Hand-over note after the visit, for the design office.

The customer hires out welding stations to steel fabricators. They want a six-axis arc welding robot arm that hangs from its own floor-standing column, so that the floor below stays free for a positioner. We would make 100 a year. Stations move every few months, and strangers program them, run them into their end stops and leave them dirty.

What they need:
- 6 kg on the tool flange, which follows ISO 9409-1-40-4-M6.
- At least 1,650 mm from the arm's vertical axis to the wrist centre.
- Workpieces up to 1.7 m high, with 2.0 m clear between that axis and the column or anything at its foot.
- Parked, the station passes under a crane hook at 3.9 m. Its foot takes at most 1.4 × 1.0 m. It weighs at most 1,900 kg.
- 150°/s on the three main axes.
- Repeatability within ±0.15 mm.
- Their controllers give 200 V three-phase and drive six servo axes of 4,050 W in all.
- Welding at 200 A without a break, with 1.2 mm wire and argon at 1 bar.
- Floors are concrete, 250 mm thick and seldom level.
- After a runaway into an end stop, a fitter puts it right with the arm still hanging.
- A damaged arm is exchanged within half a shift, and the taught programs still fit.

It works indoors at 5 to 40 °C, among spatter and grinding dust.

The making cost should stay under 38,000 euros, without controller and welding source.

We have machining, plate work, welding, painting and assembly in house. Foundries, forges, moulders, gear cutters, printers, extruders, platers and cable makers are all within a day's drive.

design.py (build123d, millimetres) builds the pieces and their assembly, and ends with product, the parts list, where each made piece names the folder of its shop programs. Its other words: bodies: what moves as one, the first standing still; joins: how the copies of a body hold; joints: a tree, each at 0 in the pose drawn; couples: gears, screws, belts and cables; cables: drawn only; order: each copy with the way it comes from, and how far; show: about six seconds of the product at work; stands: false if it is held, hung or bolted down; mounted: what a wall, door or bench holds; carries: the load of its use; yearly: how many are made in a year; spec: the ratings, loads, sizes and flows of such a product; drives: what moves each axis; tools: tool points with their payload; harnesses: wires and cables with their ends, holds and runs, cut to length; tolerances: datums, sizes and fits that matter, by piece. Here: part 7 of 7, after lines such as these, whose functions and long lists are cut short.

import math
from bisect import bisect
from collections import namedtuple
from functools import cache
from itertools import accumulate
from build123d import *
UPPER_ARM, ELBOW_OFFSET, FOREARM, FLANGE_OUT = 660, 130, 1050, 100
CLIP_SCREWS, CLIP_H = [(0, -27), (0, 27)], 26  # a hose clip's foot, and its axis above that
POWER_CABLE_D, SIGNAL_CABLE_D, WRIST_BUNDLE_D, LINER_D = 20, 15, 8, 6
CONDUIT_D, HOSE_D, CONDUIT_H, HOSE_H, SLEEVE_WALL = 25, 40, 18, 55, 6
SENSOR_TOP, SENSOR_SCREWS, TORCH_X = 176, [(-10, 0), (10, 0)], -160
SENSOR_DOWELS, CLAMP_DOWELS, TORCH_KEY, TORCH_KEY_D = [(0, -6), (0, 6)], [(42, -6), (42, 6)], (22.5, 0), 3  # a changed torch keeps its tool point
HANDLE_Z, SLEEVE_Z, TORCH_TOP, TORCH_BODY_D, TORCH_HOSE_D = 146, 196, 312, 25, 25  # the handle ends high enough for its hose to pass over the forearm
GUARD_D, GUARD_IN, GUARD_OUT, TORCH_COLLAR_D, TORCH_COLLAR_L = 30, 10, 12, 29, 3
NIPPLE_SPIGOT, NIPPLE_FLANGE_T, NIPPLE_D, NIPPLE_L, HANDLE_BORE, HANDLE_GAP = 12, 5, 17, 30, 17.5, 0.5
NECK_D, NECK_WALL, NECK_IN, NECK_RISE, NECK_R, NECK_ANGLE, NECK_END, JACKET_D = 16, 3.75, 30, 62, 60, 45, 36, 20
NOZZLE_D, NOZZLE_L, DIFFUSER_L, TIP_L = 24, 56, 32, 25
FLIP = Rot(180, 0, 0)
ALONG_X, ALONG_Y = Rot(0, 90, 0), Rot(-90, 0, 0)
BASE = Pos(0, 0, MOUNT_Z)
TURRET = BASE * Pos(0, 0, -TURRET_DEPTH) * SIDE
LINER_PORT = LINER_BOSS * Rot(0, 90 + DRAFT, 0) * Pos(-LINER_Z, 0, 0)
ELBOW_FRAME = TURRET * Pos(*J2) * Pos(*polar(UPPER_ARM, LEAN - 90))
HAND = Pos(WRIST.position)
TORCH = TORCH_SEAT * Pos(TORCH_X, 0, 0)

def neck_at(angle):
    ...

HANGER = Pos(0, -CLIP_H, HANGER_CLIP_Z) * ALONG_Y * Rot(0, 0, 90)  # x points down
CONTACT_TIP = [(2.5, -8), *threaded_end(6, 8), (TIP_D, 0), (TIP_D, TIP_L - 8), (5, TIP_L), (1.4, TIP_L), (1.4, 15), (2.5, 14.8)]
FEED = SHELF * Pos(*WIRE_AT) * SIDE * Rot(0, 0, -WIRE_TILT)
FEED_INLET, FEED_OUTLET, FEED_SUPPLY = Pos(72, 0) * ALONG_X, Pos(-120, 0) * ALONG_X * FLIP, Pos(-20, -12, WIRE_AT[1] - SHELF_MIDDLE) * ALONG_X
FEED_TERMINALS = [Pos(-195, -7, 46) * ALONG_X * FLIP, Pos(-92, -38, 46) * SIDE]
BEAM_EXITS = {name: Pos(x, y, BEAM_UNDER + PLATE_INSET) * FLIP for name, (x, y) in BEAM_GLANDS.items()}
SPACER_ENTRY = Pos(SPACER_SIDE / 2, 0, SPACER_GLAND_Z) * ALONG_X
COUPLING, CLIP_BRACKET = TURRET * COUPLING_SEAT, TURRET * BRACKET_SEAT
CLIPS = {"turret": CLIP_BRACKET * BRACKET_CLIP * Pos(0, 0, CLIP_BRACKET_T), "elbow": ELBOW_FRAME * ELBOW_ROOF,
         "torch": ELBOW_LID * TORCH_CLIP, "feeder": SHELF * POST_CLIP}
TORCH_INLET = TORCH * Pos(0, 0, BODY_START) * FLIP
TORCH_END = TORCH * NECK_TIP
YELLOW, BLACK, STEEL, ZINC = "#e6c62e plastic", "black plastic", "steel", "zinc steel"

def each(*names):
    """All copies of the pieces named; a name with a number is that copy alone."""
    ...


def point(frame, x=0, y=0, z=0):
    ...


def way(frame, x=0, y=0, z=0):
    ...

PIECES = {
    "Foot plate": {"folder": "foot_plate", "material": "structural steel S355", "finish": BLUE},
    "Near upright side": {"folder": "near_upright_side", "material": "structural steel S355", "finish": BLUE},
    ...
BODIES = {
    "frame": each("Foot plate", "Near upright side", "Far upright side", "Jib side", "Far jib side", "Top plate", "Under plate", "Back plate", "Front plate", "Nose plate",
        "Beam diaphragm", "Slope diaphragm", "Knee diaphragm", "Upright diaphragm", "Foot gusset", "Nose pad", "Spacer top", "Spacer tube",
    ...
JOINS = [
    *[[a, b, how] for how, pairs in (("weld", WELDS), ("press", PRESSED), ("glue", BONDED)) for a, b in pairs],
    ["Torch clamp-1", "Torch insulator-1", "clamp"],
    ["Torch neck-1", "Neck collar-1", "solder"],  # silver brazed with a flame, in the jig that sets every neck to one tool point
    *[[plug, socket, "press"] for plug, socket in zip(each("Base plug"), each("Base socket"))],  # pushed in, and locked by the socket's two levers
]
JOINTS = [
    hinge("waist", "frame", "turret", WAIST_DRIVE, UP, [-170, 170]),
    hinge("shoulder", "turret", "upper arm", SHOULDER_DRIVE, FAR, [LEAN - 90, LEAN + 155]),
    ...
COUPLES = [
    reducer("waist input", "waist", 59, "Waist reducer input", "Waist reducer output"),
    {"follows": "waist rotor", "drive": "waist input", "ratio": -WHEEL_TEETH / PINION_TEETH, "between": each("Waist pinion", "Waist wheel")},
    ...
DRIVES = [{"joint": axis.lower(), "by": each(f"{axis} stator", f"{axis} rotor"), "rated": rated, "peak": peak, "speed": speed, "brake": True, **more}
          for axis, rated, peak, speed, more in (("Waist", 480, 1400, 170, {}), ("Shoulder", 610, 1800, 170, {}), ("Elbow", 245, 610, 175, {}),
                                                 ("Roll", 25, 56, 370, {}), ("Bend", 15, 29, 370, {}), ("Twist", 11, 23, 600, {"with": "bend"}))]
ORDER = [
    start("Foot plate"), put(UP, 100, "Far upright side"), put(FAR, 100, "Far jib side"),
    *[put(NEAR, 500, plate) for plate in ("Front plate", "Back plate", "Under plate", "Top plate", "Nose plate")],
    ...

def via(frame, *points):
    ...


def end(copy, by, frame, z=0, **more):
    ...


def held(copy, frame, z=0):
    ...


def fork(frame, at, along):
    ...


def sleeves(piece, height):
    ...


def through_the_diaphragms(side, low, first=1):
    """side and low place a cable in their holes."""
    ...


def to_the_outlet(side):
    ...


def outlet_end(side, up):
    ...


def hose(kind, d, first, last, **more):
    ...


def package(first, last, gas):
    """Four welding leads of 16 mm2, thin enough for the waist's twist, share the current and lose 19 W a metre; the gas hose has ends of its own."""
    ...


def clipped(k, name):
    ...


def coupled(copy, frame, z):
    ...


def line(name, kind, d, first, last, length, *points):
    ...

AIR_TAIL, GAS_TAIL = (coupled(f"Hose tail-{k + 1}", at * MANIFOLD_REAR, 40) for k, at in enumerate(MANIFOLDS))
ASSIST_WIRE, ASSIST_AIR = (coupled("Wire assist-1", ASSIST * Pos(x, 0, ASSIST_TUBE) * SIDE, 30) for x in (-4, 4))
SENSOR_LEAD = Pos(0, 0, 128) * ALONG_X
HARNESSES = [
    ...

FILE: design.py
    # Drawn in once the arm hangs, and joined to the coupling outside the turret. The conduit ends at the spacer.
    # From there the leads rise into the nose and hang from its clip, so that 0.9 m of them lie on the axis to take the waist's twist: 190 degrees a metre
    {"name": "Waist hose package", "after": "Base plug-1",
     "ends": {"source": outlet_end(0, -20), "gas": GAS_TAIL, "coupling": coupled("Hose coupling-1", COUPLING * FLIP, 20)},
     "holds": {"beam": held("Hose gland-1", BEAM_EXITS["weld"], 4), "spacer": held("Hose gland-2", SPACER_ENTRY, -8),
               "hanger": held("Hanger clip-1", HANGER * Pos(0, 0, CLIP_H) * ALONG_X), "fork": fork(Location(), (2740, 0, 1500), (0, 0, -1))},
     "runs": [{"via": ["beam", 3150, [680, 0, 3175], *through_the_diaphragms(0, 30), "fork", 1770, *to_the_outlet(0), "source"], "cover": "conduit 30"},
              ["fork", 810, [2900, -40, 1020], "gas"],
              {"via": ["beam", 605, [545, 0, 2925], [425, 0, 2862], [268, 0, 2815], "spacer"], "cover": "conduit 30"},
              {"via": ["spacer", 765, [50, -8, 2860], [58, -25, 3030], [125, -20, 3270], [65, -5, 3360], "hanger", 1175, *via(BASE, (-4, 10, 0), (-7, 5, -100), (-8, -4, -200)),
                       *via(TURRET, (2, -70, 32), (10, -150, 38), (70, -200, 40), (140, -198, 36)), "coupling"], "cover": "sleeve"}],
     "cables": package("source", "coupling", ("gas", "coupling"))},
    # The liner comes out of the turret beside the coupling, and runs inside the conduit from the first holder to the feeder's loop
    {"name": "Arm hose package", "after": "Shelf screw-1",
     "ends": {"coupling": coupled("Hose coupling-1", COUPLING * Pos(0, 0, CLIP_H) * ALONG_X, 20), "feeder": coupled("Feeder block-1", FEED * FEED_SUPPLY, 0),
              "assist": ASSIST_WIRE, "inlet": coupled("Feeder drive plate-1", FEED * FEED_INLET, 0)},
     "holds": {"turret": clipped(1, "turret"), "elbow": clipped(2, "elbow"), "post": clipped(3, "feeder"), **sleeves("Sleeve cap", HOSE_H),
               "liner": held("Liner gland-1", TURRET * LINER_PORT, 8), "fork": fork(ELBOW_FRAME, (238, 128, -84), (4, -3, 0))},
     "runs": [["assist", 1165, [-45, 16, 3040], *via(BASE, (0, 34, 200), (13, 13, -100), (-2, 17, -200)), *via(TURRET, (-10, -105, -22), (30, -178, -30), (136, -219, -36)), "liner",
               226, *via(TURRET, (280, -120, -28), (268, -66, 4)), "turret"],
              {"via": ["coupling", 203, *via(TURRET, (253, -114, -2)), "turret",
                       810, *via(TURRET, (249, 10, 165), (218, 18, 250), (155, 22, 328), (68, 22, 372), (-25, -10, 375), (-85, -95, 338), (-70, -205, 290)),
                       "sleeve 1", 240, "sleeve 2",
                       830, *via(ELBOW_FRAME, (-15, 40, 305), (-65, -65, 300), (-160, -105, 225), (-225, -50, 135), (-240, 15, 30)), "elbow",
                       432, *via(ELBOW_FRAME, (-50, 108, -38), (73, 150, -50), (155, 156, -65)), "fork", 135, "post", 206, *via(ELBOW_FRAME, (262, -98, -92)), "feeder"], "cover": "conduit 30"},
              ["fork", 425, *via(ELBOW_FRAME, (330, 85, -100), (400, -10, -125), (350, -75, -148)), "inlet"]],
     "cables": [*package("coupling", "feeder", ("coupling", "feeder")), hose("black wire liner hose", LINER_D, "assist", "inlet")]},
    # From the feeder's current block to its terminals
    line("Sensing lead", "red arc voltage lead", 4, *(end("Feeder block-1", "lead", FEED * at) for at in FEED_TERMINALS), 235,
         *via(ELBOW_FRAME, (-12, -215, -108), (20, -252, -108), (80, -260, -108))),
    # The torch hose hangs outside the wrist. It follows roll and bend over their whole ranges, and twist alone; with full roll, it limits twist to 220 each way
    {"name": "Torch hose", "after": "Kink guard-1",
     "ends": {"feeder": {**coupled("Feeder block-1", FEED * FEED_OUTLET, 0), "after": "@hose end"},
              "torch": {**coupled("Torch hose nipple-1", TORCH_INLET, NIPPLE_L), "after": "Torch hose nipple-1"},
              "sensor": end("Shock sensor-1", "lead", HAND * SENSOR_LEAD * FLIP, 23, after="@hose end")},
     "holds": {"clip": {**held("Torch hose clip-1", CLIPS["torch"] * Pos(0, 0, CLIP_H) * ALONG_X), "after": "@hose end"},
               "handle": fork(TORCH, (0, 0, HANDLE_Z - GUARD_OUT - 4), (0, 0, 1)), "guard": held("Kink guard-1", TORCH, HANDLE_Z)},
     "runs": [{"via": ["feeder", 268, *via(ELBOW_FRAME, (15, -162, -160), (-50, -110, -167)), "clip", 1372,
                       *via(ELBOW_FRAME, (-253, 12, -165), (-343, 6, -175), (-523, -78, -185), (-701, -221, -185), (-919, -291, -160), (-1108, -218, -120)), "handle"], "cover": "sleeve"},
              ["handle", 16, "guard", 5, "torch"], ["handle", 165, point(TORCH, 50, 10, 112), "sensor"]],
     # Six leads lie round the gas hose, which makes the bundle stiff; in it gas and blow-through air flow round the wire's liner
     "cables": [*[hose("welding robot cable 10 mm2", 6.5, "feeder", "torch", amps=225 / 6) for _ in range(6)], hose("PA gas hose", 12, "feeder", "torch"),
                hose("sensor robot cable", 4, "feeder", "sensor", amps=0.02)]},
]

SEAM = [(-50, 53, 63, 41, 145, -205), (-31, 25, 35, 32, 134, -185), (0, 13, 27, 0, 121, -138), (31, 25, 35, -32, 134, -91), (50, 53, 63, -41, 145, -71)]


def liner(body, frames):
    return {"d": 4, "finish": STEEL, "through": [[body, point(frame), way(frame, z=1)] for frame in frames]}


def pose(angles, seconds, **more):
    return {"move": {joint["name"]: angle for joint, angle in zip(JOINTS, angles)}, "seconds": seconds, **more}


product = {
    "name": "Hanging six-axis arc welding robot arm on a column",
    "yearly": 100,
    "pieces": PIECES,
    "bodies": BODIES,
    "joins": JOINS,
    "joints": JOINTS,
    "couples": COUPLES,
    "drives": DRIVES,
    "tools": [{"on": "Tool flange-1", "at": point(HAND, z=FLANGE_OUT), "payload_kg": 6}],
    "harnesses": HARNESSES,
    # The wire's spiral liner through the torch to the tip
    "cables": [liner("flange", [TORCH_INLET * Pos(0, 0, NIPPLE_L) * FLIP, *[TORCH * neck_at(NECK_ANGLE * k / 2) for k in range(3)],
                                TORCH_END * Pos(0, 0, DIFFUSER_L + CONTACT_TIP[0][1])])],
    "order": ORDER,
    # The holder's pin holes are reamed in one jig, so that dowel and diamond pin enter together
    "tolerances": {"Torch arm": {"general": "ISO 2768-mK", "datums": [[18, 0, SENSOR_TOP], [*SENSOR_DOWELS[0], SENSOR_TOP + 4]],
                                 "features": [{"at": [x, y, SENSOR_TOP + 4], "d": 4, "size": "H7", "position": 0.02} for x, y in SENSOR_DOWELS]}},
    "show": [pose(SEAM[0], 1.5), *[pose(angles, 0.75, steady=True) for angles in SEAM[1:]], pose([0] * 6, 1.5)],
    "carries": [{"on": ["Spacer foot-1"], "newtons": 4000}, {"on": ["Feeder shelf-1"], "newtons": 120}],  # 400 kg at the nose, 12 kg at the elbow
    "stands": False,
    "mounted": each("Foot plate", "Anchor"),
    "spec": {"grams": 1697000, "volts": 200, "watts": 4050,
             "flows": [{"of": "argon", "bar": 1, "in": point(TORCH_INLET, z=NIPPLE_L - 2), "out": point(TORCH_END, 6, 0, NOZZLE_L - 3)}]},
}
